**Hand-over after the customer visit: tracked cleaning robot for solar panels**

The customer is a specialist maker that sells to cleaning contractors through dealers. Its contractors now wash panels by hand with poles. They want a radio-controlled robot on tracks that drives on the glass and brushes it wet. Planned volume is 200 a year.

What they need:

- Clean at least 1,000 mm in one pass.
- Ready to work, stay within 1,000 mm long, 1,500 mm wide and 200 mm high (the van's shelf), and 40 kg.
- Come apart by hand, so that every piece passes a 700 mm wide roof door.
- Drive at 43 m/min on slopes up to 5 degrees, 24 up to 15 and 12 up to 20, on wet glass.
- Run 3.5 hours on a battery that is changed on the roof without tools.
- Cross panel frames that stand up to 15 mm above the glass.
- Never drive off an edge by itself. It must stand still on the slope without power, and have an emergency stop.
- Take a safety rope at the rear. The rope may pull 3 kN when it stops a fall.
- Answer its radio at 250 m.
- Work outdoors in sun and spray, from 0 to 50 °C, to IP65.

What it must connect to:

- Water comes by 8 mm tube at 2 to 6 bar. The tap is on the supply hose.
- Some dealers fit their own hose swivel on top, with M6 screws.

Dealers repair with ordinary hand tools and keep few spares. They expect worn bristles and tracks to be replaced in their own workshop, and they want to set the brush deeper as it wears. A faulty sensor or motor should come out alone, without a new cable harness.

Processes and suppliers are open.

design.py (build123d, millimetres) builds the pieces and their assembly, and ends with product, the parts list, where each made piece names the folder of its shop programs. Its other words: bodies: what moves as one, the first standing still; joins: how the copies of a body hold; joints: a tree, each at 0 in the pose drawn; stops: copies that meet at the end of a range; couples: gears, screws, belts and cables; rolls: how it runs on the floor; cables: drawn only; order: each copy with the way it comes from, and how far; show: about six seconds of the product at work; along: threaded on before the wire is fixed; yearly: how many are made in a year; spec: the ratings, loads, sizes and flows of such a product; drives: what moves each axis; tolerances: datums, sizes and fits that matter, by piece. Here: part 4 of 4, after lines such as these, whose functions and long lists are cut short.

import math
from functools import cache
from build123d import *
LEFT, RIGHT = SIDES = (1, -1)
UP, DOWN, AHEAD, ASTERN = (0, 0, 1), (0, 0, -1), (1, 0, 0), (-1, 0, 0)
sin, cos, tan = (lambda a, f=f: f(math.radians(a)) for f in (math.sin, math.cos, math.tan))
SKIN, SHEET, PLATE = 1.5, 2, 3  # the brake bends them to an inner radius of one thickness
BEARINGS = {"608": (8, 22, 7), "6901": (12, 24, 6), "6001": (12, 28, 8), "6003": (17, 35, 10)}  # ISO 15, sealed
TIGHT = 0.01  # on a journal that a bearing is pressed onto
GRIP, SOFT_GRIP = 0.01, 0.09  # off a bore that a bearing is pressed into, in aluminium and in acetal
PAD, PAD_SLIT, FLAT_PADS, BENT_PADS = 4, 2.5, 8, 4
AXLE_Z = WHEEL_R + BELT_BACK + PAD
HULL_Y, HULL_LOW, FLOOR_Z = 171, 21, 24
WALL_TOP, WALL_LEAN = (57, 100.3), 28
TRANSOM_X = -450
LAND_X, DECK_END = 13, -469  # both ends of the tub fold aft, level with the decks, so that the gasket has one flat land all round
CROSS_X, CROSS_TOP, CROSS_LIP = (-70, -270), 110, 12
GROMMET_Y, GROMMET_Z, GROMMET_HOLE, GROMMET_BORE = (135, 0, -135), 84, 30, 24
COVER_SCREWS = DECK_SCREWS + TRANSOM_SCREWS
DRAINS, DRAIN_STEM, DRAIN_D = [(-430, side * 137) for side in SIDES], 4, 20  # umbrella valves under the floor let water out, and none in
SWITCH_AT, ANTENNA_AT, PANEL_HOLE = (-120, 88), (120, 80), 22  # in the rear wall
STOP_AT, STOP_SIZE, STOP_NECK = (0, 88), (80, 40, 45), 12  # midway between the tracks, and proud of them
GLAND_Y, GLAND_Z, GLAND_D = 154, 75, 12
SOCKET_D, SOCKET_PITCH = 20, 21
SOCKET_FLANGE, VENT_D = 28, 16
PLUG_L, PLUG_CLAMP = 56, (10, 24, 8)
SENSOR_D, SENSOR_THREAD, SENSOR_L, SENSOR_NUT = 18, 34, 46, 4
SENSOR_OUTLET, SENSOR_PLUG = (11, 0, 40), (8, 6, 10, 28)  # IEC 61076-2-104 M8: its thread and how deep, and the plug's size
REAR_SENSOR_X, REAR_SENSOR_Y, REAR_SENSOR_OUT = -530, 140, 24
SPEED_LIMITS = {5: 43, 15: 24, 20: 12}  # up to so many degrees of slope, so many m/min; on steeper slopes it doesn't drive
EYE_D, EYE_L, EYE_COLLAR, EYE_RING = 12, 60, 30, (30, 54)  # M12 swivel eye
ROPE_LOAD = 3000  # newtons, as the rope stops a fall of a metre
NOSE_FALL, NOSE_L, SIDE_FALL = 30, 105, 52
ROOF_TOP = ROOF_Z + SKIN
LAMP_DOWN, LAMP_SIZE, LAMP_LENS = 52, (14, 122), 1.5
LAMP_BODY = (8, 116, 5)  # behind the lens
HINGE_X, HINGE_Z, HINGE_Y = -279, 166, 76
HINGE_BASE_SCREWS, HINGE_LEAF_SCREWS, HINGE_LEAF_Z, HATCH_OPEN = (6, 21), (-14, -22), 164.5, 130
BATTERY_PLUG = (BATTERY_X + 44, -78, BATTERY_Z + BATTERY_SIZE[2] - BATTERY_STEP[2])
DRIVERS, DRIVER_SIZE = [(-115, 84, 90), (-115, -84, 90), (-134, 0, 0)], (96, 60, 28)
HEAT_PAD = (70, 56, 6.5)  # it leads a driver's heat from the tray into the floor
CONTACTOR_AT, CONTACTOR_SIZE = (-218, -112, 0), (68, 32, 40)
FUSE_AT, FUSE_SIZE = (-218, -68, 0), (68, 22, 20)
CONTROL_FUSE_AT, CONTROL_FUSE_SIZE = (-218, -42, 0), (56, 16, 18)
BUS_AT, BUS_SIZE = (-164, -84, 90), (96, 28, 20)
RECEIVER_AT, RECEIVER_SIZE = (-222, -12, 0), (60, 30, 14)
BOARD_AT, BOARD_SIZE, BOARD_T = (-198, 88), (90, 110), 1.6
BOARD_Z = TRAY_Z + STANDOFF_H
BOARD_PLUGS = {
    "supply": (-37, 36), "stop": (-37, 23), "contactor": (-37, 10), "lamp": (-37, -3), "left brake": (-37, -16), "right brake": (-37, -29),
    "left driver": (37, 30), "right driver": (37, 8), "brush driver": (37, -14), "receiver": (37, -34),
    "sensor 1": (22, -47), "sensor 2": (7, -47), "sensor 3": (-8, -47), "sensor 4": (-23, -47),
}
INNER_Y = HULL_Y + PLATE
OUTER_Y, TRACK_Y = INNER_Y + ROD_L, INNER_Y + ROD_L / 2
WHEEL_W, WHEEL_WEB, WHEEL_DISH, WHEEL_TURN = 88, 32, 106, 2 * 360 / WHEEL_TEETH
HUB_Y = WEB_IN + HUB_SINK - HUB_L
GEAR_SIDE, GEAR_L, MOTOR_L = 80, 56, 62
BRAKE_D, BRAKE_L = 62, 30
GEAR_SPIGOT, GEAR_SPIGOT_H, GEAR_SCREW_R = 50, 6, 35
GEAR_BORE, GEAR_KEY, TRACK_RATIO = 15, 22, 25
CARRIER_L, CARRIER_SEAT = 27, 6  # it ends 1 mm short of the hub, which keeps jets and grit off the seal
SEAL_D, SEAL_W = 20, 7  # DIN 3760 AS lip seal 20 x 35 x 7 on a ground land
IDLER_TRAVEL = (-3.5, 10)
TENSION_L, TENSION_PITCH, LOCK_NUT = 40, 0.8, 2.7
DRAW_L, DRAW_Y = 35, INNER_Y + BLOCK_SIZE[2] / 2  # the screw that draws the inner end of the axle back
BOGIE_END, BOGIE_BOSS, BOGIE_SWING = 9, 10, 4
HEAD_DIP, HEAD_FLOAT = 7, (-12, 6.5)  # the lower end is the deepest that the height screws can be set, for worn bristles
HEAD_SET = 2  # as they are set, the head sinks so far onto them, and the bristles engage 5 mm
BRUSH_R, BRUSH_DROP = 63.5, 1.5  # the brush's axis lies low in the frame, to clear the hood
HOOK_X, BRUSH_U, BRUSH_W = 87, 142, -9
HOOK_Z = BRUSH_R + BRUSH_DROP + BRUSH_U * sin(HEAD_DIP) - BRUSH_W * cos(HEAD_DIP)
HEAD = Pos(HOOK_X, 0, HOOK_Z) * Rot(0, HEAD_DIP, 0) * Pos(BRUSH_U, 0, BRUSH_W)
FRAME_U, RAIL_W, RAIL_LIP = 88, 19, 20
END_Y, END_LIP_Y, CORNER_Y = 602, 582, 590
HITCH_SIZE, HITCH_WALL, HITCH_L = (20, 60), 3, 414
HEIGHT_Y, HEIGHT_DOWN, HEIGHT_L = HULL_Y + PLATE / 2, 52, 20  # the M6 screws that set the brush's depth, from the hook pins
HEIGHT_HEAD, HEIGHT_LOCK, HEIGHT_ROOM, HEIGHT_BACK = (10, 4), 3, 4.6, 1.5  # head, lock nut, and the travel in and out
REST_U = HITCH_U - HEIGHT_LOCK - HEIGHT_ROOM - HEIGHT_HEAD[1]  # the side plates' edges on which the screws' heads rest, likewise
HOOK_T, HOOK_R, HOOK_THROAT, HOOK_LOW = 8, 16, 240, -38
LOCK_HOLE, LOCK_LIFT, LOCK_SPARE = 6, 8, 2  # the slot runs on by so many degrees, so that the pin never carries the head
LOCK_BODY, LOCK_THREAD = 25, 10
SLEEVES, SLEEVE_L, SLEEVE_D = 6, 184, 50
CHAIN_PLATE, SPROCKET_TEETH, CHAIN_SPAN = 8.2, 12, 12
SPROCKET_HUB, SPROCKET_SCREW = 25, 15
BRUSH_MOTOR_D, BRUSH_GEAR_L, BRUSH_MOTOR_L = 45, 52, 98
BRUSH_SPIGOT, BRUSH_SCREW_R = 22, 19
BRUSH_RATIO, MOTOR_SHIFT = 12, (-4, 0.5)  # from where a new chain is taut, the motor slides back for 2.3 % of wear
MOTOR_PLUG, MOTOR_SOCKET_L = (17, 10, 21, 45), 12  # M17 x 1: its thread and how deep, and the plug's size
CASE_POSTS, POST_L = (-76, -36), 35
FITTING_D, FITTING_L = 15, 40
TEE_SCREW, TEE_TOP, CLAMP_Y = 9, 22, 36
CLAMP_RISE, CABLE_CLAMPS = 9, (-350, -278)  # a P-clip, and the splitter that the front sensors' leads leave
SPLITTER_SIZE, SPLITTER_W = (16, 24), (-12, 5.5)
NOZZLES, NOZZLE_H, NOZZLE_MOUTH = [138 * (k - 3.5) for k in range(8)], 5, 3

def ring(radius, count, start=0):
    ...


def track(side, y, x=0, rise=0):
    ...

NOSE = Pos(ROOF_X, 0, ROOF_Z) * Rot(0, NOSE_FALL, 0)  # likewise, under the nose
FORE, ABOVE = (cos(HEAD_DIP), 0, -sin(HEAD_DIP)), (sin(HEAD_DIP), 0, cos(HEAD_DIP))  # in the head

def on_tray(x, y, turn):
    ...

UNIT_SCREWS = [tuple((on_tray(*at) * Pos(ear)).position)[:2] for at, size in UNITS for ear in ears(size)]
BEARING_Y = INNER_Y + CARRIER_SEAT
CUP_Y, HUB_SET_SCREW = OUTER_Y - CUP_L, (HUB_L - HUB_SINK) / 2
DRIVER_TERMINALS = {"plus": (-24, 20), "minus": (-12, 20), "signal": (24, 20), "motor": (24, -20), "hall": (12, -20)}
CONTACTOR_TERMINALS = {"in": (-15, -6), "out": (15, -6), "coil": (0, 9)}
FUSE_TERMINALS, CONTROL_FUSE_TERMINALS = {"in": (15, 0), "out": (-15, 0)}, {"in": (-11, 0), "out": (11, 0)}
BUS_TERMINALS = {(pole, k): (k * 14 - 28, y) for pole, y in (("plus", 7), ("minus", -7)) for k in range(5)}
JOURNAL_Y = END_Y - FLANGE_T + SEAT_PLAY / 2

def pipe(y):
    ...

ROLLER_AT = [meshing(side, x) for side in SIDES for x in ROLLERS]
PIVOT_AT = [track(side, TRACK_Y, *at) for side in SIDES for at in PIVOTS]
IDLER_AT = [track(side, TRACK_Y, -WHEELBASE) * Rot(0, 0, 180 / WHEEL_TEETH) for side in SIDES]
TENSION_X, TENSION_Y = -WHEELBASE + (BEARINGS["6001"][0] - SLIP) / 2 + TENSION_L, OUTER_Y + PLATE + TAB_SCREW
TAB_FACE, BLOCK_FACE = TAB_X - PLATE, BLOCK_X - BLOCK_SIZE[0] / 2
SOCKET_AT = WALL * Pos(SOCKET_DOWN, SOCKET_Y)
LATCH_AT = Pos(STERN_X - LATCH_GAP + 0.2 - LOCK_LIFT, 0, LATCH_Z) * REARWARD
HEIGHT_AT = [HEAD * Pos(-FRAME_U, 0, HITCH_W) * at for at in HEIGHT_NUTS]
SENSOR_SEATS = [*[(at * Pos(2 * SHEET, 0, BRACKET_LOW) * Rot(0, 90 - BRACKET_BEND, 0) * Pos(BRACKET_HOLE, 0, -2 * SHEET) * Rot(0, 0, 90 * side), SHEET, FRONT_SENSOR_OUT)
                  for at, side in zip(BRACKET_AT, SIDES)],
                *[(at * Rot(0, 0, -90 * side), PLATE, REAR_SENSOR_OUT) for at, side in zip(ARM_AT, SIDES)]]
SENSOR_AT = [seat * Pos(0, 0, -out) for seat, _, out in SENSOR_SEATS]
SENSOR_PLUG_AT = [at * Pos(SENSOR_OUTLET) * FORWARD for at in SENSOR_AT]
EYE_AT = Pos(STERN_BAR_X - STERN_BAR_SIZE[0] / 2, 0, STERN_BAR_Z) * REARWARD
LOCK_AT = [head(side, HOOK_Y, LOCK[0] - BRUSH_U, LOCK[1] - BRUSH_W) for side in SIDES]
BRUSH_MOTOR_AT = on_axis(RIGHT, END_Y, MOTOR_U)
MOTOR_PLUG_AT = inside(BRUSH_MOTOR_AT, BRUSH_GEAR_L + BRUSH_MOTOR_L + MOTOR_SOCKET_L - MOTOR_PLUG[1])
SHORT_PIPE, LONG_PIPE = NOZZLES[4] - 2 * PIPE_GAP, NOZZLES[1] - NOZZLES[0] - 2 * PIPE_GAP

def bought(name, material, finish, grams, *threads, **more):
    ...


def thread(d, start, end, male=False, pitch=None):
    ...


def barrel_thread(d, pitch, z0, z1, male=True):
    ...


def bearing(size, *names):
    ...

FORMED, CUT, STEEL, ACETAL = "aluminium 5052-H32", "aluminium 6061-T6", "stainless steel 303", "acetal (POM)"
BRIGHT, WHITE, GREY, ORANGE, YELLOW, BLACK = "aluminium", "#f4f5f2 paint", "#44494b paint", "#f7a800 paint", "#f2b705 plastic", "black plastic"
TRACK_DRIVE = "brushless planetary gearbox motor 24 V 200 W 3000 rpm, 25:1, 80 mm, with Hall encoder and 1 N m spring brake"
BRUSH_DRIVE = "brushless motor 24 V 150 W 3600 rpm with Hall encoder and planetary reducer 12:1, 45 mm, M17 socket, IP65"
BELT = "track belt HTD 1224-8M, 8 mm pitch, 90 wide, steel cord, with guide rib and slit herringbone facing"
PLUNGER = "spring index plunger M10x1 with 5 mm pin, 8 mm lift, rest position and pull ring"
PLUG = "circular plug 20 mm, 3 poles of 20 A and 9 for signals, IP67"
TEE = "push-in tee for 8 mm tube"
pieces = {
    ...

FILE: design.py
    **bearing("6003", "Inner"), **bearing("6901", "Outer", "Brush"), **bearing("6001", "Idler"), **bearing("608", "Roller"),

    "Track gear case": bought(TRACK_DRIVE, "aluminium 6061-T6", BRIGHT, 800, *[thread(5, (*at, 0), (*at, -13)) for at in ring(GEAR_SCREW_R, 4, 45)]),
    "Track gear output": bought(TRACK_DRIVE, "steel C45", "steel", 520),
    "Track motor stator": bought(TRACK_DRIVE, "aluminium 6061-T6", "black paint", 1100),
    "Track motor rotor": bought(TRACK_DRIVE, "steel C45", "steel", 420),
    "Track brake": bought(TRACK_DRIVE, "steel C45", "zinc steel", 380),
    "Brush gear case": bought(BRUSH_DRIVE, "stainless steel 304", "steel", 330, *[thread(4, (*at, 0), (*at, -10)) for at in ring(BRUSH_SCREW_R, 4, 45)]),
    "Brush gear output": bought(BRUSH_DRIVE, "stainless steel 420", "steel", 150),
    "Brush motor stator": bought(BRUSH_DRIVE, "aluminium 6061-T6", "black paint", 600,
                                 barrel_thread(MOTOR_PLUG[0], 1, *(z - BRUSH_GEAR_L - BRUSH_MOTOR_L for z in (0, -MOTOR_SOCKET_L)))),
    "Brush motor plug": bought("circular plug M17, 3 poles of 20 A and 5 for signals, moulded on, IP67", "TPU", BLACK, 25, barrel_thread(MOTOR_PLUG[0], 1, 0, MOTOR_PLUG[1], False)),
    "Brush motor rotor": bought(BRUSH_DRIVE, "steel C45", "steel", 260),
    "Shaft seal": bought("double-lip radial seal DIN 3760 AS 20x35x7, stainless spring, packed with grease", "rubber NBR", "black rubber", 9),
    "Track belt": bought(BELT, "TPU", "#eeeeea plastic", 640),
    **dict.fromkeys(("Flat tread pad", "Bent tread pad", "Spliced flat pad", "Spliced bent pad"), bought(BELT, "rubber EPDM", "#2b2b2b rubber", 18)),
    "Sprocket": bought(f"sprocket 06B-1, {SPROCKET_TEETH} teeth, 12 mm keyed bore", "stainless steel 304", "stainless steel", 90,
                       thread(4, (-SPROCKET_HUB / 2, 0, SPROCKET_SCREW), (-6, 0, SPROCKET_SCREW))),
    "Chain": bought(f"roller chain ISO 606 06B-1, {SPROCKET_TEETH + 2 * CHAIN_SPAN} links", "stainless steel 304", "steel", 140),
    "Case post": bought(f"hexagon spacer M4x{POST_L}", "stainless steel 303", "stainless steel", 8, thread(4, (0, 0, 0), (0, 0, POST_L))),
    "Bristle sleeve": bought(f"interlocking tufted brush sleeve {2 * BRUSH_R:.0f} x {SLEEVE_L}, polypropylene hub with 40 mm bore, 0.3 mm nylon bristles", "nylon bristles", BLACK, 270),
    "Grommet": bought(f"rubber grommet {GROMMET_HOLE} x {GROMMET_BORE}", "rubber EPDM", "black rubber", 3),
    "Drain valve": bought(f"one-way umbrella valve {DRAIN_D} mm, for a {DRAIN_STEM} mm hole", "silicone", "black rubber", 1),
    "Rope eye": bought(f"forged swivel eye bolt M{EYE_D}x{EYE_L}, working load 500 kg in every direction", "stainless steel 316", "stainless steel", 210, barrel_thread(EYE_D, 1.75, 0, -EYE_L)),
    **{f"Hinge base {name}": bought(f"lift-off block hinge 54 mm, {name} hand", "zinc", "black paint", 26,
                                    *[thread(3, (0, side * y, ROOF_TOP - HINGE_Z), (0, side * y, ROOF_TOP - HINGE_Z + 8)) for y in HINGE_BASE_SCREWS]) for side, name in zip(SIDES, ("left", "right"))},
    **{f"Hinge leaf {name}": bought(f"lift-off block hinge 54 mm, {name} hand", "zinc", "black paint", 18,
                                    *[thread(3, (-6, side * y, HINGE_LEAF_Z - HINGE_Z), (2, side * y, HINGE_LEAF_Z - HINGE_Z)) for y in HINGE_LEAF_SCREWS]) for side, name in zip(SIDES, ("left", "right"))},
    "Plunger body": bought(PLUNGER, "stainless steel 303", "stainless steel", 11, barrel_thread(LOCK_THREAD, 1, 0, LOCK_BODY - 5)),
    "Plunger pin": bought(PLUNGER, "stainless steel 303", "stainless steel", 8),

    "Battery": bought("lithium-ion battery pack 25.2 V 40 Ah with protection board, thermistor, handle and XT90 socket", "ABS V0", "#23262b plastic", 5600),
    "Battery plug": bought("XT90 plug 90 A", "PA6", YELLOW, 10),
    "Motor driver": bought("brushless motor driver 24 V 20 A with Hall inputs", "aluminium 6063-T6", "black paint", 230),
    "Heat pad": bought(f"self-adhesive thermal gap pad {HEAT_PAD[0]} x {HEAT_PAD[1]} x {HEAT_PAD[2]}, 3 W/mK", "silicone", "grey rubber", 70),
    "Contactor": bought("DC contactor 24 V 100 A, coil 3 W", "PA6-GF30 V0", "grey plastic", 160),
    "Fuse holder": bought("fuse holder with 60 A MIDI fuse", "PA6-GF30 V0", "red plastic", 35),
    "Control fuse holder": bought("fuse holder with 3 A blade fuse", "PA6-GF30 V0", "red plastic", 15),
    "Terminal block": bought("fused distribution block 2 x 5, 100 A, with three 20 A blade fuses", "PA6-GF30 V0", BLACK, 90),
    "Radio receiver": bought("radio receiver 2.4 GHz 5 V 0.3 W, 300 m, with external antenna socket", "ABS", BLACK, 20),
    "Antenna": bought("right-angle whip antenna 2.4 GHz, bulkhead mount, IP67", "ASA", BLACK, 20, barrel_thread(10, 1, -8, 0)),
    "Edge sensor": bought("ultrasonic edge sensor M18, 24 V 0.4 W, 15 to 150 mm, M8 socket, IP67", "PBT-GF30", "dark grey plastic", 22, barrel_thread(SENSOR_D, 1, 0, SENSOR_THREAD),
                          thread(SENSOR_PLUG[0], SENSOR_OUTLET, Vector(SENSOR_OUTLET) + (SENSOR_PLUG[1], 0, 0), True, 1)),
    "Sensor plug": bought("sensor plug M8, 3 poles, moulded on, IP67", "TPU", BLACK, 4, barrel_thread(SENSOR_PLUG[0], 1, 0, SENSOR_PLUG[1], False)),
    "Sensor nut": bought("lock nut M18x1", "PBT-GF30", BLACK, 2, barrel_thread(SENSOR_D, 1, 0, SENSOR_NUT, False)),
    "Cable gland": {"bought": "GLAND M12", "material": "PA6", "finish": BLACK},
    "Cable splitter": bought("moulded three-way cable splitter with screw lug, IP67", "TPU", BLACK, 9),
    "Main switch": bought("battery main switch 48 V 100 A, IP67", "PA6-GF30 V0", BLACK, 70, barrel_thread(PANEL_HOLE, 1.5, -14, 0)),
    "Emergency stop button": bought("emergency stop button with 40 mm mushroom in a surface box, normally closed, 24 V 5 A, IP65", "PA6-GF30 V0", "red plastic", 110),
    "Panel nut": bought("panel nut M22x1.5", "PA6-GF30", BLACK, 3, barrel_thread(PANEL_HOLE, 1.5, 0, 5, False)),
    "Vent cap": bought("membrane vent plug M16x1.5, IP67", "PA6", BLACK, 5, barrel_thread(VENT_D, 1.5, -10, 0)),
    "Vent nut": bought("panel nut M16x1.5", "PA6-GF30", BLACK, 2, barrel_thread(VENT_D, 1.5, 0, 5, False)),
    "Socket gasket": bought("flange gasket for a 20 mm socket", "silicone", "yellow rubber", 1),
    "Brush socket": bought("circular flange socket 20 mm, 3 poles of 20 A and 9 for signals, IP67", "PBT-GF30 V0", BLACK, 16, barrel_thread(SOCKET_D, 1, 6, 16)),
    "Plug ring": bought(PLUG, "PA6", "#f5d400 plastic", 8, barrel_thread(SOCKET_D, 1, 6, 16, False)),
    "Plug shell": bought(PLUG, "PA6", BLACK, 18),
    "Status lamp": bought("LED status lamp 24 V 2 W with opal lens", "PC", "white plastic", 25),

    "Inlet tee": bought(TEE, "PBT-GF30", BLACK, 12),
    "Inlet collet": bought(TEE, ACETAL, "#1668e0 plastic", 1),
    "Nozzle tee": bought("push-in tee for 8 mm tube, with 6 mm branch", "PBT-GF30", BLACK, 9),
    "Nozzle": bought("keyed push-in deflector fan nozzle, 6 mm stem, 1 mm, 150 degrees", ACETAL, BLACK, 1),
    "Short water pipe": bought(f"polyurethane tube 8 x 5, {SHORT_PIPE:.0f} long", "TPU", "blue plastic", 2),
    "Long water pipe": bought(f"polyurethane tube 8 x 5, {LONG_PIPE:.0f} long", "TPU", "blue plastic", 4),
    "Pipe plug": bought("push-in blanking plug 8 mm", ACETAL, BLACK, 1),
    "P-clip": bought("nylon P-clip 8 mm", "PA6", BLACK, 1),
}


# Bodies, joints and drives


def some(piece, count=1, batch=0):
    """The names of count copies of a piece; batch 0 is the first lot of them."""
    return [f"{piece}-{batch * count + k + 1}" for k in range(count)]


def lot(batch, counts):
    return [name for piece, count in counts.items() for name in some(piece, count, batch)]


def each(batch, *names):
    return lot(batch, dict.fromkeys(names, 1))


def spot(place):
    return [round(v, 4) for v in place.position]


def joint(kind, name, on, place, axis, **more):
    return {"name": name, "type": kind, "on": on, "moves": name, "at": spot(place), "axis": axis, **more}


def hinge(name, on, place, **more):
    return joint("hinge", name, on, place, (0, 1, 0), **more)


NAMES = ("left", "right")
HEAD_PIECES = {
    "Front rail": 1, "Rear rail": 1, "Idle end plate": 1, "Drive end plate": 1, "Corner nut": 8, "Corner screw, thread lock": 8, "Hitch bar": 1,
    "Hook": 2, "Hitch nut": 4, "Hitch screw, thread lock": 4, "Hood": 1, "Hood cap": 2, "Hood nut": 8, "Hood screw, thread lock": 8, "Plunger body": 2, "Plunger nut": 2,
    "Brush bearing housing": 2, "Brush bearing outer ring": 2, "Brush housing screw, thread lock": 4, "Brush gear case": 1, "Brush motor stator": 1, "Brush motor screw, thread lock": 4,
    "Chain": 1, "Case post": 2, "Post screw, thread lock": 2, "Chain case face": 1, "Chain case band": 1, "Case screw, thread lock": 2, "Motor cover": 1, "Motor cover nut": 1, "Motor cover rivet nut": 1,
    "Motor cover screw, thread lock": 2, "Brush motor plug": 1, "Front skirt": 1, "Skirt strip": 1, "Skirt nut": 9, "Skirt screw, thread lock": 9, "Flap bar": 2, "Flap left": 1,
    "Flap right": 1, "Flap strip": 2, "Bar nut": 4, "Bar screw, thread lock": 4, "Flap screw, thread lock": 6, "Inlet tee": 1, "Inlet collet": 1, "Nozzle tee": 8, "Nozzle": 8, "Short water pipe": 2,
    "Long water pipe": 6, "Pipe plug": 2, "Tee screw, thread lock": 2, "Tee nut": 2, "P-clip": 3, "Clip screw, thread lock": 4, "Clip nut": 2, "Clip rivet nut": 2,
    "Height rivet nut": 2, "Sensor bracket": 2, "Bracket nut": 4, "Bracket screw, thread lock": 4, "Edge sensor": 2, "Sensor nut": 4, "Cable splitter": 1,
    "Sensor plug": 2, "Chain guide": 1, "Guide screw": 2, "Guide nut": 2, "Skid nose": 2, "Skid nut": 4, "Skid screw, thread lock": 4,
}
BACKED_OFF, LOOSENED = (-360 * travel / TENSION_PITCH for travel in (IDLER_TRAVEL[1], TENSION_X - TAB_FACE - LOCK_NUT))
# Turns, in degrees, that let the head down to its lowest: each lock nut is run back to its screw's head, and the screw goes in
DEEPER = HEAD_FLOAT[1] - HEAD_SET
UNLOCKED, SCREWED_IN = -360 * HEIGHT_ROOM, 360 * ((REST_U + (HEIGHT_DOWN + HEIGHT_HEAD[0] / 2) * sin(DEEPER)) / cos(DEEPER) - REST_U)
LET_DOWN = {f"{name} height {part}": turn for part, turn in (("nut", UNLOCKED), ("screw", SCREWED_IN)) for name in NAMES}
SPROCKET_SET = ("Sprocket", "Sprocket key", "Sprocket set screw, thread lock")

bodies = {
    "hull": ["Tub-1"],
    "head": lot(0, HEAD_PIECES),
    "brush": [*each(0, "Brush core", "Idle stub", "Drive stub", "Cross pin", "Collar screw", "Collar nut", *SPROCKET_SET),
              *lot(0, {"Bristle sleeve": SLEEVES, "Brush collar": 2, "Brush bearing inner ring": 2})],
    "brush sprocket": ["Brush gear output-1", *each(1, *SPROCKET_SET)],
    "brush rotor": ["Brush motor rotor-1"],
    "hatch": [*each(0, "Hatch", "Hatch keeper", "Hatch gasket", "Battery pad", "Hinge leaf left", "Hinge leaf right"), *some("Hinge leaf screw, thread lock", 4),
              "Plunger body-3", *some("Plunger nut", 2, 1)],
    "hatch pin": ["Plunger pin-3"],
}
joints = [
    hinge("head", "hull", Pos(HOOK_X, 0, HOOK_Z), range=HEAD_FLOAT, after=LET_DOWN, holds_by="load"),
    hinge("brush", "head", HEAD * Pos(0, 0, -BRUSH_DROP)),
    hinge("brush sprocket", "head", BRUSH_MOTOR_AT),
    hinge("brush rotor", "head", BRUSH_MOTOR_AT),
    hinge("hatch", "hull", Pos(HINGE_X, 0, HINGE_Z), range=[0, HATCH_OPEN], after={"hatch pin": LOCK_LIFT}, holds_by="hand"),
    joint("slide", "hatch pin", "hatch", LATCH_AT, ASTERN, range=[0, LOCK_LIFT], holds_by=each(2, "Plunger body", "Plunger pin")),
]
couples = [
    {"follows": "brush sprocket", "drive": "brush", "between": ["Sprocket-2", "Sprocket-1"], "belt": "Chain-1"},
    {"follows": "brush rotor", "drive": "brush sprocket", "ratio": BRUSH_RATIO, "between": ["Brush motor rotor-1", "Brush gear output-1"], "unit": True},
]
stops = [{"joint": "head", "at": end, "between": [copy, "Side plate left-1"]} for end, copy in zip(HEAD_FLOAT, ("Plunger pin-1", "Height screw-1"))]
drives = [{"joint": "brush", "by": ["Brush motor stator-1", "Brush motor rotor-1"], "rated": 4, "peak": 8, "speed": 300 * 6, "brake": False}]

for i, (side, name) in enumerate(zip(SIDES, NAMES)):
    wheel, belt = some("Drive wheel", 1, i)[0], some("Track belt", 1, i)[0]
    slide, outer, nut, inner = (f"{name} {part}" for part in ("idler slide", "tension screw", "tension nut", "draw screw"))
    bodies |= {outer: each(i, "Tension screw"), nut: each(i, "Tension lock nut"), inner: each(i, "Draw screw, nylon patch")}
    # Both screws are set alike, and come right out. Their ranges end where a new belt is taut; as it stretches they go on, with the idler
    joints += [
        joint("screw", outer, "hull", track(side, TENSION_Y, TENSION_X), ASTERN, pitch=TENSION_PITCH, range=[BACKED_OFF, 0], holds_by=[*bodies[nut], f"Outer plate {name}-1"]),
        joint("screw", nut, outer, track(side, TENSION_Y, TAB_FACE), ASTERN, pitch=TENSION_PITCH, range=[LOOSENED, 0], holds_by=[*bodies[nut], f"Outer plate {name}-1"]),
        joint("slide", slide, "hull", IDLER_AT[i], AHEAD, range=IDLER_TRAVEL, after={outer: BACKED_OFF, inner: BACKED_OFF}, holds_by=each(i, "Tension screw", "Idler axle")),
        joint("screw", inner, slide, track(side, DRAW_Y, BLOCK_FACE), AHEAD, pitch=TENSION_PITCH, range=[BACKED_OFF, 0], holds_by=[*bodies[inner], f"Tension block-{i + 1}"]),
    ]
    height, lock = f"{name} height screw", f"{name} height nut"
    bodies |= {height: each(i, "Height screw"), lock: each(i, "Height lock nut")}
    joints += [
        joint("screw", height, "head", HEIGHT_AT[i], FORE, pitch=1, range=[-360 * HEIGHT_BACK, SCREWED_IN], after={lock: UNLOCKED}, holds_by=each(i, "Height lock nut", "Height rivet nut")),
        joint("screw", lock, height, HEIGHT_AT[i], FORE, pitch=1, range=[UNLOCKED, 0], holds_by=each(i, "Height lock nut", "Height rivet nut")),
    ]
    stops += [{"joint": slide, "at": end, "between": each(i, "Idler axle", "Tension block")} for end in IDLER_TRAVEL]
    bodies |= {
        f"{name} track": [*each(i, "Drive wheel", "Track gear output", "Inner bearing inner ring", "Drive shaft", "Gear key", "Hub key", "Wheel hub", "Hub set screw, thread lock",
                                "Outer bearing inner ring"), *lot(i, {"Wheel sleeve": 6, "Wheel screw, thread lock": 6})],
        f"{name} rotor": some("Track motor rotor", 1, i),
        slide: [*each(i, "Idler axle", "Idler sleeve", "Idler spacer"), *some("Idler bearing inner ring", 2, i)],
        f"{name} idler": lot(i, {"Idler wheel": 1, "Idler bearing outer ring": 2}),
        f"{name} ring pin": some("Plunger pin", 1, i),
    }
    joints += [
        hinge(f"{name} track", "hull", track(side, TRACK_Y)),
        hinge(f"{name} rotor", "hull", track(side, HULL_Y - GEAR_L)),
        hinge(f"{name} idler", slide, IDLER_AT[i]),
        joint("slide", f"{name} ring pin", "head", LOCK_AT[i], (0, side, 0), range=[0, LOCK_LIFT], holds_by=each(i, "Plunger body", "Plunger pin")),
    ]
    couples += [
        {"follows": f"{name} rotor", "drive": f"{name} track", "ratio": TRACK_RATIO, "between": each(i, "Track motor rotor", "Track gear output"), "unit": True},
        {"follows": f"{name} idler", "drive": f"{name} track", "between": [f"Idler wheel-{i + 1}", wheel], "belt": belt},
    ]
    drives += [{"joint": f"{name} track", "by": each(i, "Track motor stator", "Track motor rotor"), "rated": 11.7, "peak": 23.3, "speed": 120 * 6, "brake": True}]
    for j, end in enumerate(("front", "rear"), 2 * i):
        bogie = f"{name} {end} bogie"
        bodies[bogie] = lot(j, {"Bogie bush": 1, "Bogie plate": 2, "Roller axle": 2, "Roller bearing inner ring": 4, "Roller spacer": 4, "Roller screw, thread lock": 4})
        joints += [hinge(bogie, "hull", PIVOT_AT[j], range=[-BOGIE_SWING, BOGIE_SWING], holds_by="load")]  # the taut belt ends its swing
        for k in (2 * j, 2 * j + 1):
            roller = f"{name} roller {k % 4 + 1}"
            bodies[roller] = lot(k, {"Roller": 1, "Roller bearing outer ring": 2})
            joints += [hinge(roller, bogie, ROLLER_AT[k])]
            couples += [{"follows": roller, "drive": f"{name} track", "between": [f"Roller-{k + 1}", wheel], "belt": belt}]


# Joins


def joined(how, copies, *hosts):
    """The copies are shared out evenly among the hosts."""
    return [[copy, hosts[k * len(hosts) // len(copies)], how] for k, copy in enumerate(copies)]


SIDE_PLATES, END_PLATES, RAILS = ("Side plate left-1", "Side plate right-1"), ("Idle end plate-1", "Drive end plate-1"), ("Front rail-1", "Rear rail-1")
REAR_NUTS = {"Hitch nut": 4, "Motor cover rivet nut": 1, "Clip rivet nut": 2, "Bracket nut": 4}
PADS = {"Flat tread pad": 2 * FLAT_PADS - 1, "Bent tread pad": 2 * BENT_PADS - 1, "Spliced flat pad": 1, "Spliced bent pad": 1}  # on one belt
TEES = [[f"Nozzle tee-{k}" for k in numbers] for numbers in (range(5, 9), range(4, 0, -1))]  # from the middle out
joins = [
    # TIG seams
    *joined("weld", [*SIDE_PLATES, *some("Cross member", 2), "Battery bay-1"], "Tub-1"),
    *[[member, plate, "weld"] for member in (*some("Cross member", 2), "Rear sensor bar-1") for plate in SIDE_PLATES],
    *joined("weld", some("Hook", 2), "Hitch bar-1"),
    *joined("weld", some("Hood cap", 2), "Hood-1"),
    ["Chain case face-1", "Chain case band-1", "weld"],
    ["Hatch keeper-1", "Hatch-1", "weld"],
    *joined("weld", [*some("Hatch coaming", 2), "Hatch catch-1", "Cover rim-1"], "Top cover-1"),
    [*some("Hatch coaming", 2), "weld"],
    # Rivet nuts, upset behind the wall
    *joined("stake", some("Corner nut", 8), *RAILS),
    *joined("stake", some("Hood nut", 8), *RAILS),
    *joined("stake", lot(0, REAR_NUTS), "Rear rail-1"),
    *joined("stake", some("Height rivet nut", 2), "Hitch bar-1"),
    *joined("stake", some("Arm nut", 4), "Rear sensor bar-1"),
    *joined("press", some("Deck standoff", 8), *SIDE_PLATES),
    *joined("press", some("Tab nut", 2), "Outer plate left-1", "Outer plate right-1"),
    *joined("press", lot(0, {"Tray standoff": 4, "Transom standoff": 2, "Socket nut": 4, "Stop button nut": 2}), "Tub-1"),
    *joined("press", lot(0, {"Tray nut": len(UNIT_SCREWS), "Board standoff": 4}), "Electronics tray-1"),
    *joined("press", some("Swivel nut", 5), "Swivel pad-1"),
    *joined("press", some("Skirt nut", 9), "Front rail-1"),
    *joined("press", some("Skid nut", 4), "Front rail-1"),
    *joined("press", some("Bar nut", 4), *END_PLATES),
    ["Motor cover nut-1", "Chain case band-1", "press"],
    # Bearings, seals and pins. Those in acetal are shut in between shoulders too, as heat eases their fit
    *joined("press", some("Inner bearing outer ring", 2), *some("Inner bearing housing", 2)),
    *joined("press", some("Shaft seal", 2), *some("Inner bearing housing", 2)),
    *joined("press", some("Inner bearing inner ring", 2), *some("Drive shaft", 2)),
    *joined("press", some("Outer bearing outer ring", 2), *some("Outer bearing housing", 2)),
    *joined("press", some("Outer bearing inner ring", 2), *some("Drive shaft", 2)),
    *joined("press", some("Idler bearing outer ring", 4), *some("Idler wheel", 2)),
    *joined("press", some("Roller bearing outer ring", 16), *some("Roller", 8)),
    *joined("press", some("Brush bearing inner ring", 2), "Idle stub-1", "Drive stub-1"),
    ["Cross pin-1", "Drive stub-1", "press"],
    *joined("press", some("Wheel sleeve", 12), *some("Drive wheel", 2)),
    *joined("glue", lot(0, PADS) + lot(1, PADS), *some("Track belt", 2)),
    # Adhesive
    *joined("glue", ["Idle stub-1", "Drive stub-1"], "Brush core-1"),
    *[["Deck gasket-1", land, "glue"] for land in ("Tub-1", *SIDE_PLATES)],
    ["Status lamp-1", "Top cover-1", "glue"],
    *joined("glue", ["Hatch gasket-1", "Battery pad-1"], "Hatch-1"),
    *joined("glue", some("Heat pad", 3), "Electronics tray-1"),
    # Grommets and drain valves
    *joined("snap", some("Grommet", 3), "Cross member-1", "Cross member-2", "Cross member-2"),
    *joined("snap", some("Drain valve", 2), "Tub-1"),
    ["Battery plug-1", "Battery-1", "press"],
    *joined("press", ["Inlet collet-1", *some("Short water pipe", 2)], "Inlet tee-1"),
    *joined("press", some("Short water pipe", 2), TEES[0][0], TEES[1][0]),
    *joined("press", some("Long water pipe", 6), *TEES[0][:-1], *TEES[1][:-1]),
    *joined("press", some("Long water pipe", 6), *TEES[0][1:], *TEES[1][1:]),
    *joined("press", some("Nozzle", 8), *some("Nozzle tee", 8)),
    *joined("press", some("Pipe plug", 2), TEES[0][-1], TEES[1][-1]),
]


# Order of assembly


def put(copies, way=None, travel=30, **more):
    return {"put": [copies] if isinstance(copies, str) else list(copies), **({"from": [round(v, 5) for v in way], "travel": travel} if way else {}), **more}


def group(name, steps, *way, **more):
    return [{"group": name, "steps": steps}, put(f"@{name}", *way, **more)]


def back(way):
    return [-v for v in way]


AFT, BELOW = back(FORE), back(ABOVE)
OFF_WALL, OFF_NOSE = (cos(WALL_LEAN), 0, sin(WALL_LEAN)), (sin(NOSE_FALL), 0, cos(NOSE_FALL))
PORT, STARBOARD = (0, LEFT, 0), (0, RIGHT, 0)


def inboard(way, travel, astern=0):
    """The way out of the open hull: off its seat, clear of the lips, and up."""
    return {"path": [[round(travel * v, 4) for v in way], *([[-astern, 0, 0]] if astern else []), [0, 0, 120]]}


def rings(name, batch):
    return each(batch, f"{name} bearing outer ring", f"{name} bearing inner ring")


def bogie_steps(j, out):
    steps = []
    for k in (2 * j, 2 * j + 1):
        steps += [{"group": f"roller {k + 1}", "steps": [
            put(some("Roller", 1, k)), put(rings("Roller", 2 * k + 1), back(out)), put(some("Roller axle", 1, k), out, 70), put(rings("Roller", 2 * k), out),
            put(some("Roller spacer", 1, 2 * k), out), put(some("Roller spacer", 1, 2 * k + 1), back(out))]}]
    return [*steps, put(some("Bogie plate", 1, 2 * j + 1)), put(some("Bogie bush", 1, j), out),
            *[step for k in (2 * j, 2 * j + 1) for step in (put(f"@roller {k + 1}", out), put(some("Roller screw, thread lock", 1, 2 * k + 1), back(out)))],
            put(some("Bogie plate", 1, 2 * j), out), put([f"Roller screw, thread lock-{4 * j + n}" for n in (1, 3)], out)]

def track_steps(i):
    side, name = SIDES[i], NAMES[i]
    out, inward = (0, side, 0), (0, -side, 0)
    keyed = (cos(WHEEL_TURN), 0, -side * sin(WHEEL_TURN))
    steps = [
        put(some("Hook pin", 1, i), out), put(some("Hook pin screw, thread lock", 1, i), inward),
        put(each(i, "Track gear case", "Track gear output", "Track motor stator", "Track motor rotor", "Track brake"), path=[[0, -28 * side, 0], [LAND_X - GEAR_SIDE / 2 - 1.5, 0, 0], [0, 0, 120]]),
        *group(f"{name} shaft", [put(some("Inner bearing housing", 1, i)), put(rings("Inner", i), out), put(some("Drive shaft", 1, i), out, 60), put(some("Shaft seal", 1, i), out, 110),
                                 put(each(i, "Gear key", "Hub key"), keyed)], out, 50),
        put(some("Gear screw, thread lock", 4, i), out), put(some("Wheel hub", 1, i), out, 100), put(some("Hub set screw, thread lock", 1, i), back(keyed), 15),
        *group(f"{name} wheel", [put(some("Drive wheel", 1, i)), put(some("Wheel sleeve", 6, i), out, 60)], out, 110), put(some("Wheel screw, thread lock", 6, i), out, 50),
        put(some("Tension block", 1, i), out), put(some("Block screw, thread lock", 2, i), **inboard(inward, 36)),
        put([*some("Spacer rod", 4, i), *some("Pivot rod", 2, i)], out), put(some("Inner rod nut", 6, i), **inboard(inward, 30)),
    ]
    for j in (2 * i, 2 * i + 1):
        steps += [*group(f"bogie {j + 1}", bogie_steps(j, out), out, 115), put(some("Bogie clip", 2, j), ASTERN, 15)]
    return steps + [
        *group(f"{name} idler", [put(some("Idler wheel", 1, i)), put(rings("Idler", 2 * i), out, 40), put(some("Idler spacer", 1, i), inward, 60), put(rings("Idler", 2 * i + 1), inward, 40),
                                 put(some("Idler axle", 1, i), inward, 130), put(some("Idler sleeve", 1, i), out, 70)], out),
        put(lot(i, {"Track belt": 1, **PADS}), in_place="threaded"),
        *group(f"{name} outer bearing", [put(some("Outer bearing housing", 1, i)), put(rings("Outer", i), inward)], out),
        *group(f"{name} outer plate", [put(f"Outer plate {name}-1"), put(some("Tab nut", 1, i), ASTERN, 10)], out),
        put(some("Outer rod nut", 6, i), out), put(some("Outer housing screw, thread lock", 4, i), out),
        *group(f"{name} tensioner", [put(some("Tension screw", 1, i)), put(some("Tension lock nut", 1, i), ASTERN, 40)], AHEAD, 32),
        put(some("Draw screw, nylon patch", 1, i), ASTERN, 60),
    ]


def flap_steps(i):
    out, name = (0, SIDES[i], 0), NAMES[i]
    return [*group(f"{name} flap", [put(some("Flap bar", 1, i)), put(f"Flap {name}-1", out), put(some("Flap strip", 1, i), out), put(some("Flap screw, thread lock", 3, i), out)], BELOW),
            put(some("Bar screw, thread lock", 2, i), BELOW, 18)]


def rail_nuts(k):
    return [put([f"Corner nut-{4 * k + n}" for n in (1, 3)] + some("Hood nut", 4, k), ABOVE, 12), put([f"Corner nut-{4 * k + n}" for n in (2, 4)], BELOW, 12)]


def sensor_steps(k):
    """A sensor drops into its seat with its upper nut on. Its lead is laid first, and plugged in last."""
    up = SENSOR_AT[k].z_axis.direction
    return [*group(f"sensor {k + 1}", [put(some("Edge sensor", 1, k)), put(some("Sensor nut", 1, 2 * k), back(up))], tuple(up)),
            put(some("Sensor nut", 1, 2 * k + 1), back(up), SENSOR_SEATS[k][2] + 3), put(some("Sensor plug", 1, k), SENSOR_PLUG_AT[k].z_axis.direction, 12)]


SPRAY_LINE = [put("Inlet tee-1"), put("Inlet collet-1", ABOVE)]
for i, (way, tees) in enumerate(zip((PORT, STARBOARD), TEES)):
    SPRAY_LINE += [put(some("Short water pipe", 1, i), way), put(some("P-clip", 1, i), way, 70), put(tees[0], way)]
    for tube, tee in zip(some("Long water pipe", 3, i), tees[1:]):
        SPRAY_LINE += [put(tube, way), put(tee, way)]
    SPRAY_LINE += [put(some("Pipe plug", 1, i), way)]

HEAD_STEPS = [
    put("Rear rail-1"), *rail_nuts(1), put(lot(0, REAR_NUTS), AFT, 15),
    *group("hitch", [put("Hitch bar-1"), put(some("Hook", 2), AFT), put(some("Height rivet nut", 2), AFT, 15)], AFT), put(some("Hitch screw, thread lock", 4), AFT, 40),
    *[step for i, name in enumerate(NAMES) for step in group(f"{name} height stop", [put(some("Height screw", 1, i)), put(some("Height lock nut", 1, i), FORE)], AFT)],
    put(some("Sensor bracket", 2), AFT), put(some("Bracket screw, thread lock", 4), AFT),
    put(["P-clip-3", "Cable splitter-1"], AFT), put(some("Clip screw, thread lock", 2, 1), AFT), *sensor_steps(0), *sensor_steps(1),
    *group("drive end", [put(END_PLATES[1]), put(some("Bar nut", 2, 1), ABOVE, 8), put(some("Case post", 2), STARBOARD), put(some("Post screw, thread lock", 2), PORT),
                         put("Brush bearing housing-2", PORT), put(some("Brush housing screw, thread lock", 2, 1), STARBOARD)], STARBOARD, 50),
    *group("front rail", [
        put("Front rail-1"), put(some("Skirt nut", 9), AFT, 10), put(some("Skid nut", 4), AFT, 10), *rail_nuts(0), *group("spray line", SPRAY_LINE, AFT),
        put(some("Nozzle", 8), BELOW), put(lot(0, {"Tee screw, thread lock": 2, "Clip screw, thread lock": 2}), FORE), put(lot(0, {"Tee nut": 2, "Clip nut": 2}), AFT, 15),
        put("Front skirt-1", FORE), put("Skirt strip-1", FORE), put(some("Skirt screw, thread lock", 9), FORE),
        put(some("Skid nose", 2), FORE), put(some("Skid screw, thread lock", 4), FORE, 40)], FORE),
    *group("roller brush", [
        put("Brush core-1"), put("Idle stub-1", PORT, 70), put("Drive stub-1", STARBOARD, 70), put(rings("Brush", 0), PORT), put(rings("Brush", 1), STARBOARD, 50),
        put("Brush collar-2", STARBOARD, 90), put("Cross pin-1", ABOVE, 60),
        # From here to the idle end plate, the steps are also those by which worn sleeves are changed
        *[put(some("Bristle sleeve", 1, k), PORT, 2 * END_Y) for k in reversed(range(SLEEVES))],
        put("Brush collar-1", PORT, 70), put("Collar screw-1", ABOVE, 70), put("Collar nut-1", BELOW, 15)], PORT, 50),
    *group("idle end", [put(END_PLATES[0]), put(some("Bar nut", 2), ABOVE, 8), put("Brush bearing housing-1", STARBOARD), put(some("Brush housing screw, thread lock", 2), PORT)], PORT, 40),
    put(some("Corner screw, thread lock", 4), ABOVE), put(some("Corner screw, thread lock", 4, 1), BELOW, 14),
    *flap_steps(0), *flap_steps(1),
    put(each(0, "Brush gear case", "Brush gear output", "Brush motor stator", "Brush motor rotor"), PORT, 40), put(some("Brush motor screw, thread lock", 4), STARBOARD),
    put(some("Sprocket key", 2), FORE, 8), put(some("Sprocket", 2), STARBOARD), put(some("Sprocket set screw, thread lock", 2), AFT, 10), put("Chain-1", in_place="wound"),
    *group("chain case", [put("Chain case band-1"), put("Chain case face-1", STARBOARD), put("Motor cover nut-1", BELOW, 10),
                          put("Chain guide-1", PORT, 40), put(some("Guide screw", 2), BELOW, 12), put(some("Guide nut", 2), ABOVE, 10)], STARBOARD, 50), put(some("Case screw, thread lock", 2), STARBOARD),
    *group("hood", [put("Hood-1"), put("Hood cap-1", PORT), put("Hood cap-2", STARBOARD)], ABOVE, 70), put(some("Hood screw, thread lock", 8), ABOVE),
    put("Brush motor plug-1", PORT, 15), put("Motor cover-1", ABOVE, 70), put("Motor cover screw, thread lock-1", ABOVE), put("Motor cover screw, thread lock-2", AFT),
]

COVER_STEPS = [
    put("Top cover-1"), put("Cover rim-1", DOWN), put("Hatch coaming-1", UP), put("Hatch coaming-2", UP), put("Hatch catch-1", ASTERN), put("Status lamp-1", OFF_NOSE),
    *group("swivel pad", [put("Swivel pad-1"), put(some("Swivel nut", 5), DOWN)], DOWN), put(some("Swivel screw, thread lock", 5), UP),
    *group("hatch", [put("Hatch-1"), put("Hatch keeper-1", ASTERN),
                     *[put(each(0, f"Hinge base {name}", f"Hinge leaf {name}"), AHEAD) for name in NAMES], put(some("Hinge leaf screw, thread lock", 4), ASTERN, 15),
                     put(["Hatch gasket-1", "Battery pad-1"], DOWN)], UP, 60),
    put(some("Hinge base screw, thread lock", 4), DOWN),
    put("Plunger nut-4", PORT), *group("hatch plunger", [put(each(2, "Plunger body", "Plunger pin")), put("Plunger nut-3", AHEAD)], ASTERN),
]

order = [
    put("Tub-1"), put([*some("Cross member", 2), "Battery bay-1"], UP, 100), put(SIDE_PLATES[0], PORT), put(SIDE_PLATES[1], STARBOARD), put("Rear sensor bar-1", PORT, 2 * INNER_Y + 10),
    *[put(some("Deck standoff", 4, i), path=[[0, 0, -8], [-7, 0, 0], [0, -20 * side, 0], [0, 0, 40]]) for i, side in enumerate(SIDES)],
    put(lot(0, {"Tray standoff": 4, "Transom standoff": 2, "Drain valve": 2}), DOWN, 15), put(some("Arm nut", 4), UP, 15),
    put(some("Socket nut", 4), **inboard(back(OFF_WALL), 10, 65)), put(some("Grommet", 3), AHEAD, 10),
    put("Socket gasket-1", OFF_WALL), put(["Brush socket-1", "Vent cap-1"], OFF_WALL), put(some("Socket screw, thread lock", 4), OFF_WALL), put("Vent nut-1", **inboard(back(OFF_WALL), 15, 65)),
    put(some("Stop button nut", 2), **inboard(AHEAD, 6)),
    *track_steps(0), *track_steps(1),
    put("Rope eye sleeve-1", ASTERN, 45), put("Rope eye washer-1", DOWN), put("Rope eye nut-1", DOWN), put("Rope eye-1", ASTERN, EYE_L + 10),
    put(some("Sensor arm", 2), UP), put(some("Arm screw, thread lock", 4), UP),
    put([*each(0, "Main switch", "Emergency stop button", "Antenna"), *some("Cable gland", 2)], ASTERN, 50), put(some("Stop button screw, thread lock", 2), ASTERN),
    put(["Panel nut-1", "Antenna nut-1"], **inboard(AHEAD, 40)),
    *[put(some("Gland nut", 1, i), path=[[45, 0, 0], [0, -20 * side, 0], [0, 0, 120]]) for i, side in enumerate(SIDES)], *sensor_steps(2), *sensor_steps(3),
    *group("electrics", [
        put("Electronics tray-1"), put(lot(0, {"Tray nut": len(UNIT_SCREWS), "Board standoff": 4, "Heat pad": 3}), DOWN, 15),
        put([*some("Motor driver", 3), *each(0, "Contactor", "Fuse holder", "Control fuse holder", "Terminal block", "Radio receiver", "Controller board")], UP),
        put(lot(0, {"Unit screw": len(UNIT_SCREWS), "Board screw": 4}), UP, 50)], UP, 120),
    put(some("Tray screw, thread lock", 4), UP),
    put("Battery-1", UP, 150), put("Battery plug-1", UP),
    put("Deck gasket-1", UP, 60), *group("cover", COVER_STEPS, UP, 80), put(some("Cover screw, thread lock", len(COVER_SCREWS)), UP),
    *group("head", HEAD_STEPS, (-cos(HOOK_THROAT - HEAD_DIP), 0, -sin(HOOK_THROAT - HEAD_DIP)), 90),
    *[step for i, way in enumerate((PORT, STARBOARD))
      for step in group(f"{NAMES[i]} plunger", [put(each(i, "Plunger body", "Plunger pin")), put(some("Plunger nut", 1, i), back(way))], way, 20)],
    put(["Plug ring-1", "Plug shell-1"], OFF_WALL, 15),
]




def run(d, colour, *corners, body="hull"):
    """A cable through corners, each rounded to a little over three diameters."""
    points = [Vector(corner) for corner in corners]
    ways = [(b - a).normalized() for a, b in zip(points, points[1:])]
    through = [(points[0], ways[0])]
    for corner, before, after in zip(points[1:], ways, ways[1:]):
        trim = 3.2 * d * tan(before.get_angle(after) / 2)
        through += [(corner - before * trim, before), (corner + after * trim, after)]
    through += [(points[-1], ways[-1])]
    return {"d": d, "finish": f"{colour} rubber", "through": [[body, [round(v, 2) for v in at], [round(v, 3) for v in way]] for at, way in through]}


def over(point, z):
    return (point[0], point[1], z)


def arch(d, colour, a, b, z):
    return run(d, colour, a, over(a, z), over(b, z), b)


def terminal(at, size, place):
    return spot(on_tray(*at) * Pos(*place, size[2]))


DRIVER = [{name: terminal(at, DRIVER_SIZE, place) for name, place in DRIVER_TERMINALS.items()} for at in DRIVERS]
CONTACTOR = {name: terminal(CONTACTOR_AT, CONTACTOR_SIZE, place) for name, place in CONTACTOR_TERMINALS.items()}
FUSE = {name: terminal(FUSE_AT, FUSE_SIZE, place) for name, place in FUSE_TERMINALS.items()}
CONTROL_FUSE = {name: terminal(CONTROL_FUSE_AT, CONTROL_FUSE_SIZE, place) for name, place in CONTROL_FUSE_TERMINALS.items()}
BUS = {name: terminal(BUS_AT, BUS_SIZE, place) for name, place in BUS_TERMINALS.items()}
BOARD = {name: (BOARD_AT[0] + x, BOARD_AT[1] + y, BOARD_Z + BOARD_T) for name, (x, y) in BOARD_PLUGS.items()}
RECEIVER = [terminal(RECEIVER_AT, RECEIVER_SIZE, (x, 0)) for x in (10, -10)]
PACK = [(BATTERY_PLUG[0], BATTERY_PLUG[1] + y, BATTERY_PLUG[2] + 20) for y in (5, -5)]
PANEL_X, SENSOR_LEADS = TRANSOM_X + 36, [[spot(at * Pos(0, 0, SENSOR_PLUG[3] + out)) for out in (0, 12)] for at in SENSOR_PLUG_AT]
MAIN, BRANCH, SIGNAL = 6, 3.5, 3  # diameters of 10 mm2 and 2.5 mm2 wire, and of signal cable
MOTOR_LEAD, BRUSH_LEAD = 9, 8  # three cores of 2.5 mm2 and of 1.5 mm2, with the signal cores between them
CLIP_U, SPLITTER_ENDS = -FRAME_U - FITTING_D / 2, [CABLE_CLAMPS[1] + side * SPLITTER_SIZE[1] / 2 for side in SIDES]


def in_head(*points):
    return [spot(HEAD * Pos(at)) for at in points]


def from_socket(k, d, colour, end):
    """Lead k of the six that run from the socket, between the brakes and through the front grommet."""
    down, y = ring(4.5, 6)[k]
    return run(d, colour, *[spot(SOCKET_AT * Pos(down, y, z)) for z in (-12, -21.5)], (38, 12 + y, 64 - down), (-10, 6 + y, 64 - down),
               (-45, y, GROMMET_Z - down), (CROSS_X[0] - 14, y, GROMMET_Z - down), over(end, GROMMET_Z), end)


def brush_cable():
    """It loops above the plug, which leaves the head free to float, and runs along the rear rail to the splitter."""
    tip = spot(SOCKET_AT * Pos(0, 0, PLUG_L))
    loop = [(tip, OFF_WALL), ((134, 32, 130), (0, -0.2, 1)), ((111, 20, 157), (-1, -0.4, 0.1)), ((91, -1, 137), (0, -0.6, -1)), ((118, -24, 108), (1, -0.5, -0.4))]
    along = [((148, -24, 109), (0.7, 0.6, 0.5)), ((146, 5, 121), (-0.8, 0.6, 0)), ((120, 4, 110), (-0.5, -0.6, -0.6))]
    rail = run(BRUSH_LEAD, "black", *in_head((-93, -40, 12.5), (-93, -HITCH_L / 2 - 12, 12.5), (CLIP_U, SPLITTER_ENDS[0] + 16, 0), (CLIP_U, SPLITTER_ENDS[0], 0)), body="head")
    return {**rail, "through": [["hull", *stop] for stop in loop] + [["head", *stop] for stop in along] + rail["through"]}


# Rails
#   25.2 V, 29 A rated and 57 A peak, in 10 mm2: battery, XT90 plug, 60 A fuse, 100 A main switch. It feeds the control fuse and the contactor.
#   25.2 V drives, in 10 mm2: 100 A contactor and terminal block, then a 20 A fuse and 2.5 mm2 to each of the three drivers.
#   25.2 V controls: a short 2.5 mm2 tap to the 3 A control fuse, then 0.5 mm2 to the controller.
#   25.2 V sensors, 17 mA each: every feed leaves the controller through a self-resetting 50 mA fuse of its own, so a shorted lead takes out that sensor alone.
#   25.2 V stop circuit, 1 A: controller, stop button, controller; it feeds the contactor's coil and both brakes, so the button drops all three.
#   5 V, 0.5 A: the controller's converter, for its processor, the receiver and the drivers' control inputs, and by a 3.3 V regulator for its tilt sensor.
# Loads
#   Track motors, 10 A rated and 20 A peak, with their Hall sensors: drivers 1 and 2, one motor cable each.
#   Brush motor, 8 A rated and 16 A peak: driver 3, by three 2.5 mm2 wires and a Hall cable to the socket in the front wall, and on through the splitter to a plug on the motor.
#   Brakes, 0.3 A each, contactor coil, 0.13 A, and lamp, 0.08 A: a switched output of the controller each.
#   Edge sensors: a plug of the controller each, and an M8 plug at the sensor; the front pair through socket and splitter, the rear pair through the glands in the rear wall.
#   Receiver, and the drivers' speed, direction, enable and tacho lines: a plug of the controller each. There is no fan.
# Plugs of the controller; only leads with the same pin-out share a kind
#   Two poles: supply JST VH, stop button Micro-Fit 3.0, contactor JST XH, lamp JST PH, brakes JST JWPF. Three: receiver JST PH, sensors JST XH. Six: drivers JST XH.
cables = [
    arch(MAIN, "red", PACK[0], FUSE["in"], 145),
    arch(MAIN, "black", PACK[1], BUS["minus", 2], 145),
    run(MAIN, "red", FUSE["out"], over(FUSE["out"], 91), (-222, GROMMET_Y[2] - 5, 84), (-330, GROMMET_Y[2] - 5, 84), (-380, SWITCH_AT[0] - 5, SWITCH_AT[1]), (PANEL_X, SWITCH_AT[0] - 5, SWITCH_AT[1])),
    run(MAIN, "red", (PANEL_X, SWITCH_AT[0] + 5, SWITCH_AT[1]), (-380, SWITCH_AT[0] + 5, SWITCH_AT[1]), (-300, GROMMET_Y[2], 91), (-262, GROMMET_Y[2], 91), over(CONTACTOR["in"], 98), CONTACTOR["in"]),
    arch(MAIN, "red", CONTACTOR["out"], BUS["plus", 2], 96),
    *[arch(BRANCH, colour, BUS[pole, k], DRIVER[n][pole], z) for pole, colour, places in (("plus", "red", ((4, 96), (1, 78), (3, 84))), ("minus", "black", ((4, 78), (0, 84), (3, 90))))
      for n, (k, z) in enumerate(places)],
    arch(BRANCH, "red", CONTACTOR["in"], CONTROL_FUSE["in"], 106),
    arch(2, "red", CONTROL_FUSE["out"], BOARD["supply"], 128),
    arch(2, "black", BUS["minus", 1], BOARD["supply"], 124),
    arch(SIGNAL, "grey", BOARD["contactor"], CONTACTOR["coil"], 104),
    run(SIGNAL, "grey", (TRANSOM_X + SHEET + 1, *STOP_AT), (-437, *STOP_AT), (-437, 112, 88), (-380, GROMMET_Y[0], 90), (-262, GROMMET_Y[0], 90), over(BOARD["stop"], 90), BOARD["stop"]),
    *[arch(4, "grey", BOARD[f"{name} driver"], DRIVER[n]["signal"], z) for n, (name, z) in enumerate((("left", 78), ("right", 104), ("brush", 84)))],
    *[arch(1.6, colour, (BOARD["receiver"][0], BOARD["receiver"][1] + y, BOARD["receiver"][2]), (RECEIVER[0][0], RECEIVER[0][1] + y, RECEIVER[0][2]), 68 + y)
      for colour, y in (("red", 2.5), ("black", 0), ("white", -2.5))],
    run(2, "black", (TRANSOM_X + 8, *ANTENNA_AT), (-415, *ANTENNA_AT), (-300, GROMMET_Y[0] - 6, 84), (-252, GROMMET_Y[0] - 6, 84),
        (-252, 10, 72), over(RECEIVER[1], 72), RECEIVER[1]),
    *[arch(MOTOR_LEAD, "black", (-20, side * (HULL_Y - GEAR_L - MOTOR_L / 2), AXLE_Z + GEAR_SIDE / 2), DRIVER[n]["motor"], 139) for n, side in enumerate(SIDES)],
    *[arch(SIGNAL, "grey", (0, side * (HULL_Y - GEAR_L - MOTOR_L - BRAKE_L / 2), AXLE_Z + BRAKE_D / 2), BOARD[f"{name} brake"], 118) for name, side in zip(NAMES, SIDES)],
    run(SIGNAL, "grey", spot(NOSE * Pos(LAMP_DOWN - LAMP_BODY[0] / 2, 50, -3)), spot(NOSE * Pos(20, 50, -6)), over(BOARD["lamp"], 140), BOARD["lamp"]),
    *[run(SIGNAL, "black", *SENSOR_LEADS[n + 2], (REAR_SENSOR_X + 22, *SENSOR_LEADS[n + 2][1][1:]), (REAR_SENSOR_X + 22, side * GLAND_Y, GLAND_Z), (-420, side * GLAND_Y, GLAND_Z),
          (-380, y, 77), (-245, y, 77), (-235, y * 0.8, 112), over(BOARD[f"sensor {n + 3}"], 112), BOARD[f"sensor {n + 3}"]) for n, (side, y) in enumerate(zip(SIDES, GROMMET_Y[::2]))],
    *[from_socket(k + 3, BRANCH, colour, (DRIVER[2]["motor"][0] + x, *DRIVER[2]["motor"][1:])) for k, (colour, x) in enumerate((("blue", -3), ("green", 0), ("yellow", 3)))],
    from_socket(0, 4, "grey", DRIVER[2]["hall"]),
    *[from_socket(n, SIGNAL, "grey", BOARD[f"sensor {n}"]) for n in (1, 2)],
    brush_cable(),
    run(BRUSH_LEAD, "black", *in_head((CLIP_U, SPLITTER_ENDS[1], 0), (CLIP_U, CABLE_CLAMPS[0] - 14, 0)), *[spot(MOTOR_PLUG_AT * Pos(0, 0, MOTOR_PLUG[3] + out)) for out in (10, 0)], body="head"),
    # The left sensor's lead is drawn through the hitch bar by its plug; the right one makes a loop, by which it is unplugged
    run(SIGNAL, "black", *SENSOR_LEADS[0], *in_head((-98, 220, -25), (-98, -220, -25), (-94, SPLITTER_ENDS[0] + 16, -8), (-94, SPLITTER_ENDS[0], -8)), body="head"),
    run(SIGNAL, "black", *SENSOR_LEADS[1], *in_head(*[(u, SPLITTER_ENDS[0] + y, -8) for u, y in ((-122, 8), (-122, 26), (-101, 26), (-101, 0))]), body="head"),
]


def seats(size, *places):
    """Bearing seats, each as (diameter, z)."""
    return {"features": [{"at": [0, d / 2, z], "size": size} for d, z in places]}


tolerances = {
    "Drive shaft": {"features": [*seats("js6", (BEARINGS["6003"][0] + TIGHT, BEARING_Y + 3), (BEARINGS["6901"][0] + TIGHT, CUP_Y + 3))["features"],
                                 {"at": [0, SEAL_D / 2, HUB_Y - 3], "size": "h9", "ra": 0.4}]},  # the seal's land, plunge-ground
    **dict.fromkeys(("Idle stub", "Drive stub"), seats("js6", (BEARINGS["6901"][0] + TIGHT, JOURNAL_Y + 3))),
    "Inner bearing housing": seats("JS6", (BEARINGS["6003"][1] - GRIP, CARRIER_SEAT + 3)),
    "Outer bearing housing": seats("JS6", (BEARINGS["6901"][1] - GRIP, 3)),
    "together": [["Brush core", "Idle stub"], ["Brush core", "Drive stub"]],  # the cross holes are reamed in line, once the stubs are bonded
}

product = {
    "name": "Tracked solar panel cleaning robot",
    "yearly": 200,
    "pieces": pieces,
    "bodies": bodies,
    "joins": joins,
    "joints": joints,
    "stops": stops,
    "couples": couples,
    "drives": drives,
    "rolls": {"along": AHEAD, "wheels": [[f"{name} track", f"Drive wheel-{i + 1}"] for i, name in enumerate(NAMES)]},
    "cables": cables,
    "order": order,
    "tolerances": tolerances,
    "show": [
        {"move": {"brush": -720}, "seconds": 1},
        {"move": {"roll": 500, "brush": -2880}, "seconds": 3, "steady": True},
        {"move": {"head": HEAD_FLOAT[0]}, "seconds": 1},
        {"move": {"head": 0}, "seconds": 1},
    ],
    "spec": {
        "grams": 35000,
        # The bearing housings, the hinges, and all studs, screws and fittings that pass through hull or cover are bedded in sealant, which is not drawn
        "volts": 25.2, "watts": 250, "ip": 65, "run_hours": 3.5, "use": "outdoor, wet", "celsius": [0, 50],
        "slope_degrees": max(SPEED_LIMITS), "metres_a_minute_by_slope": [[*limit] for limit in SPEED_LIMITS.items()],
        # The nozzles give 6 L/min at 2 bar; the tap is on the supply hose
        "flows": [{"of": "water", "bar": 6, "in": spot(pipe(0) * Pos(0, 0, TEE_TOP - 2)), "out": spot(pipe(y) * Pos(-1, 0, -RAIL_W - NOZZLE_MOUTH)), "bore": 0.8} for y in NOZZLES],
        "loads": [{"in": "Inlet tee-1", "bar": 6}, *[{"joint": drive["joint"], "newton_metres": drive["peak"]} for drive in drives],
                  {"on": "Rope eye-1", "newtons": ROPE_LOAD, "way": ASTERN, "at": spot(EYE_AT * Pos(0, 0, sum(EYE_RING) / 2 + 1))}],
    },
}
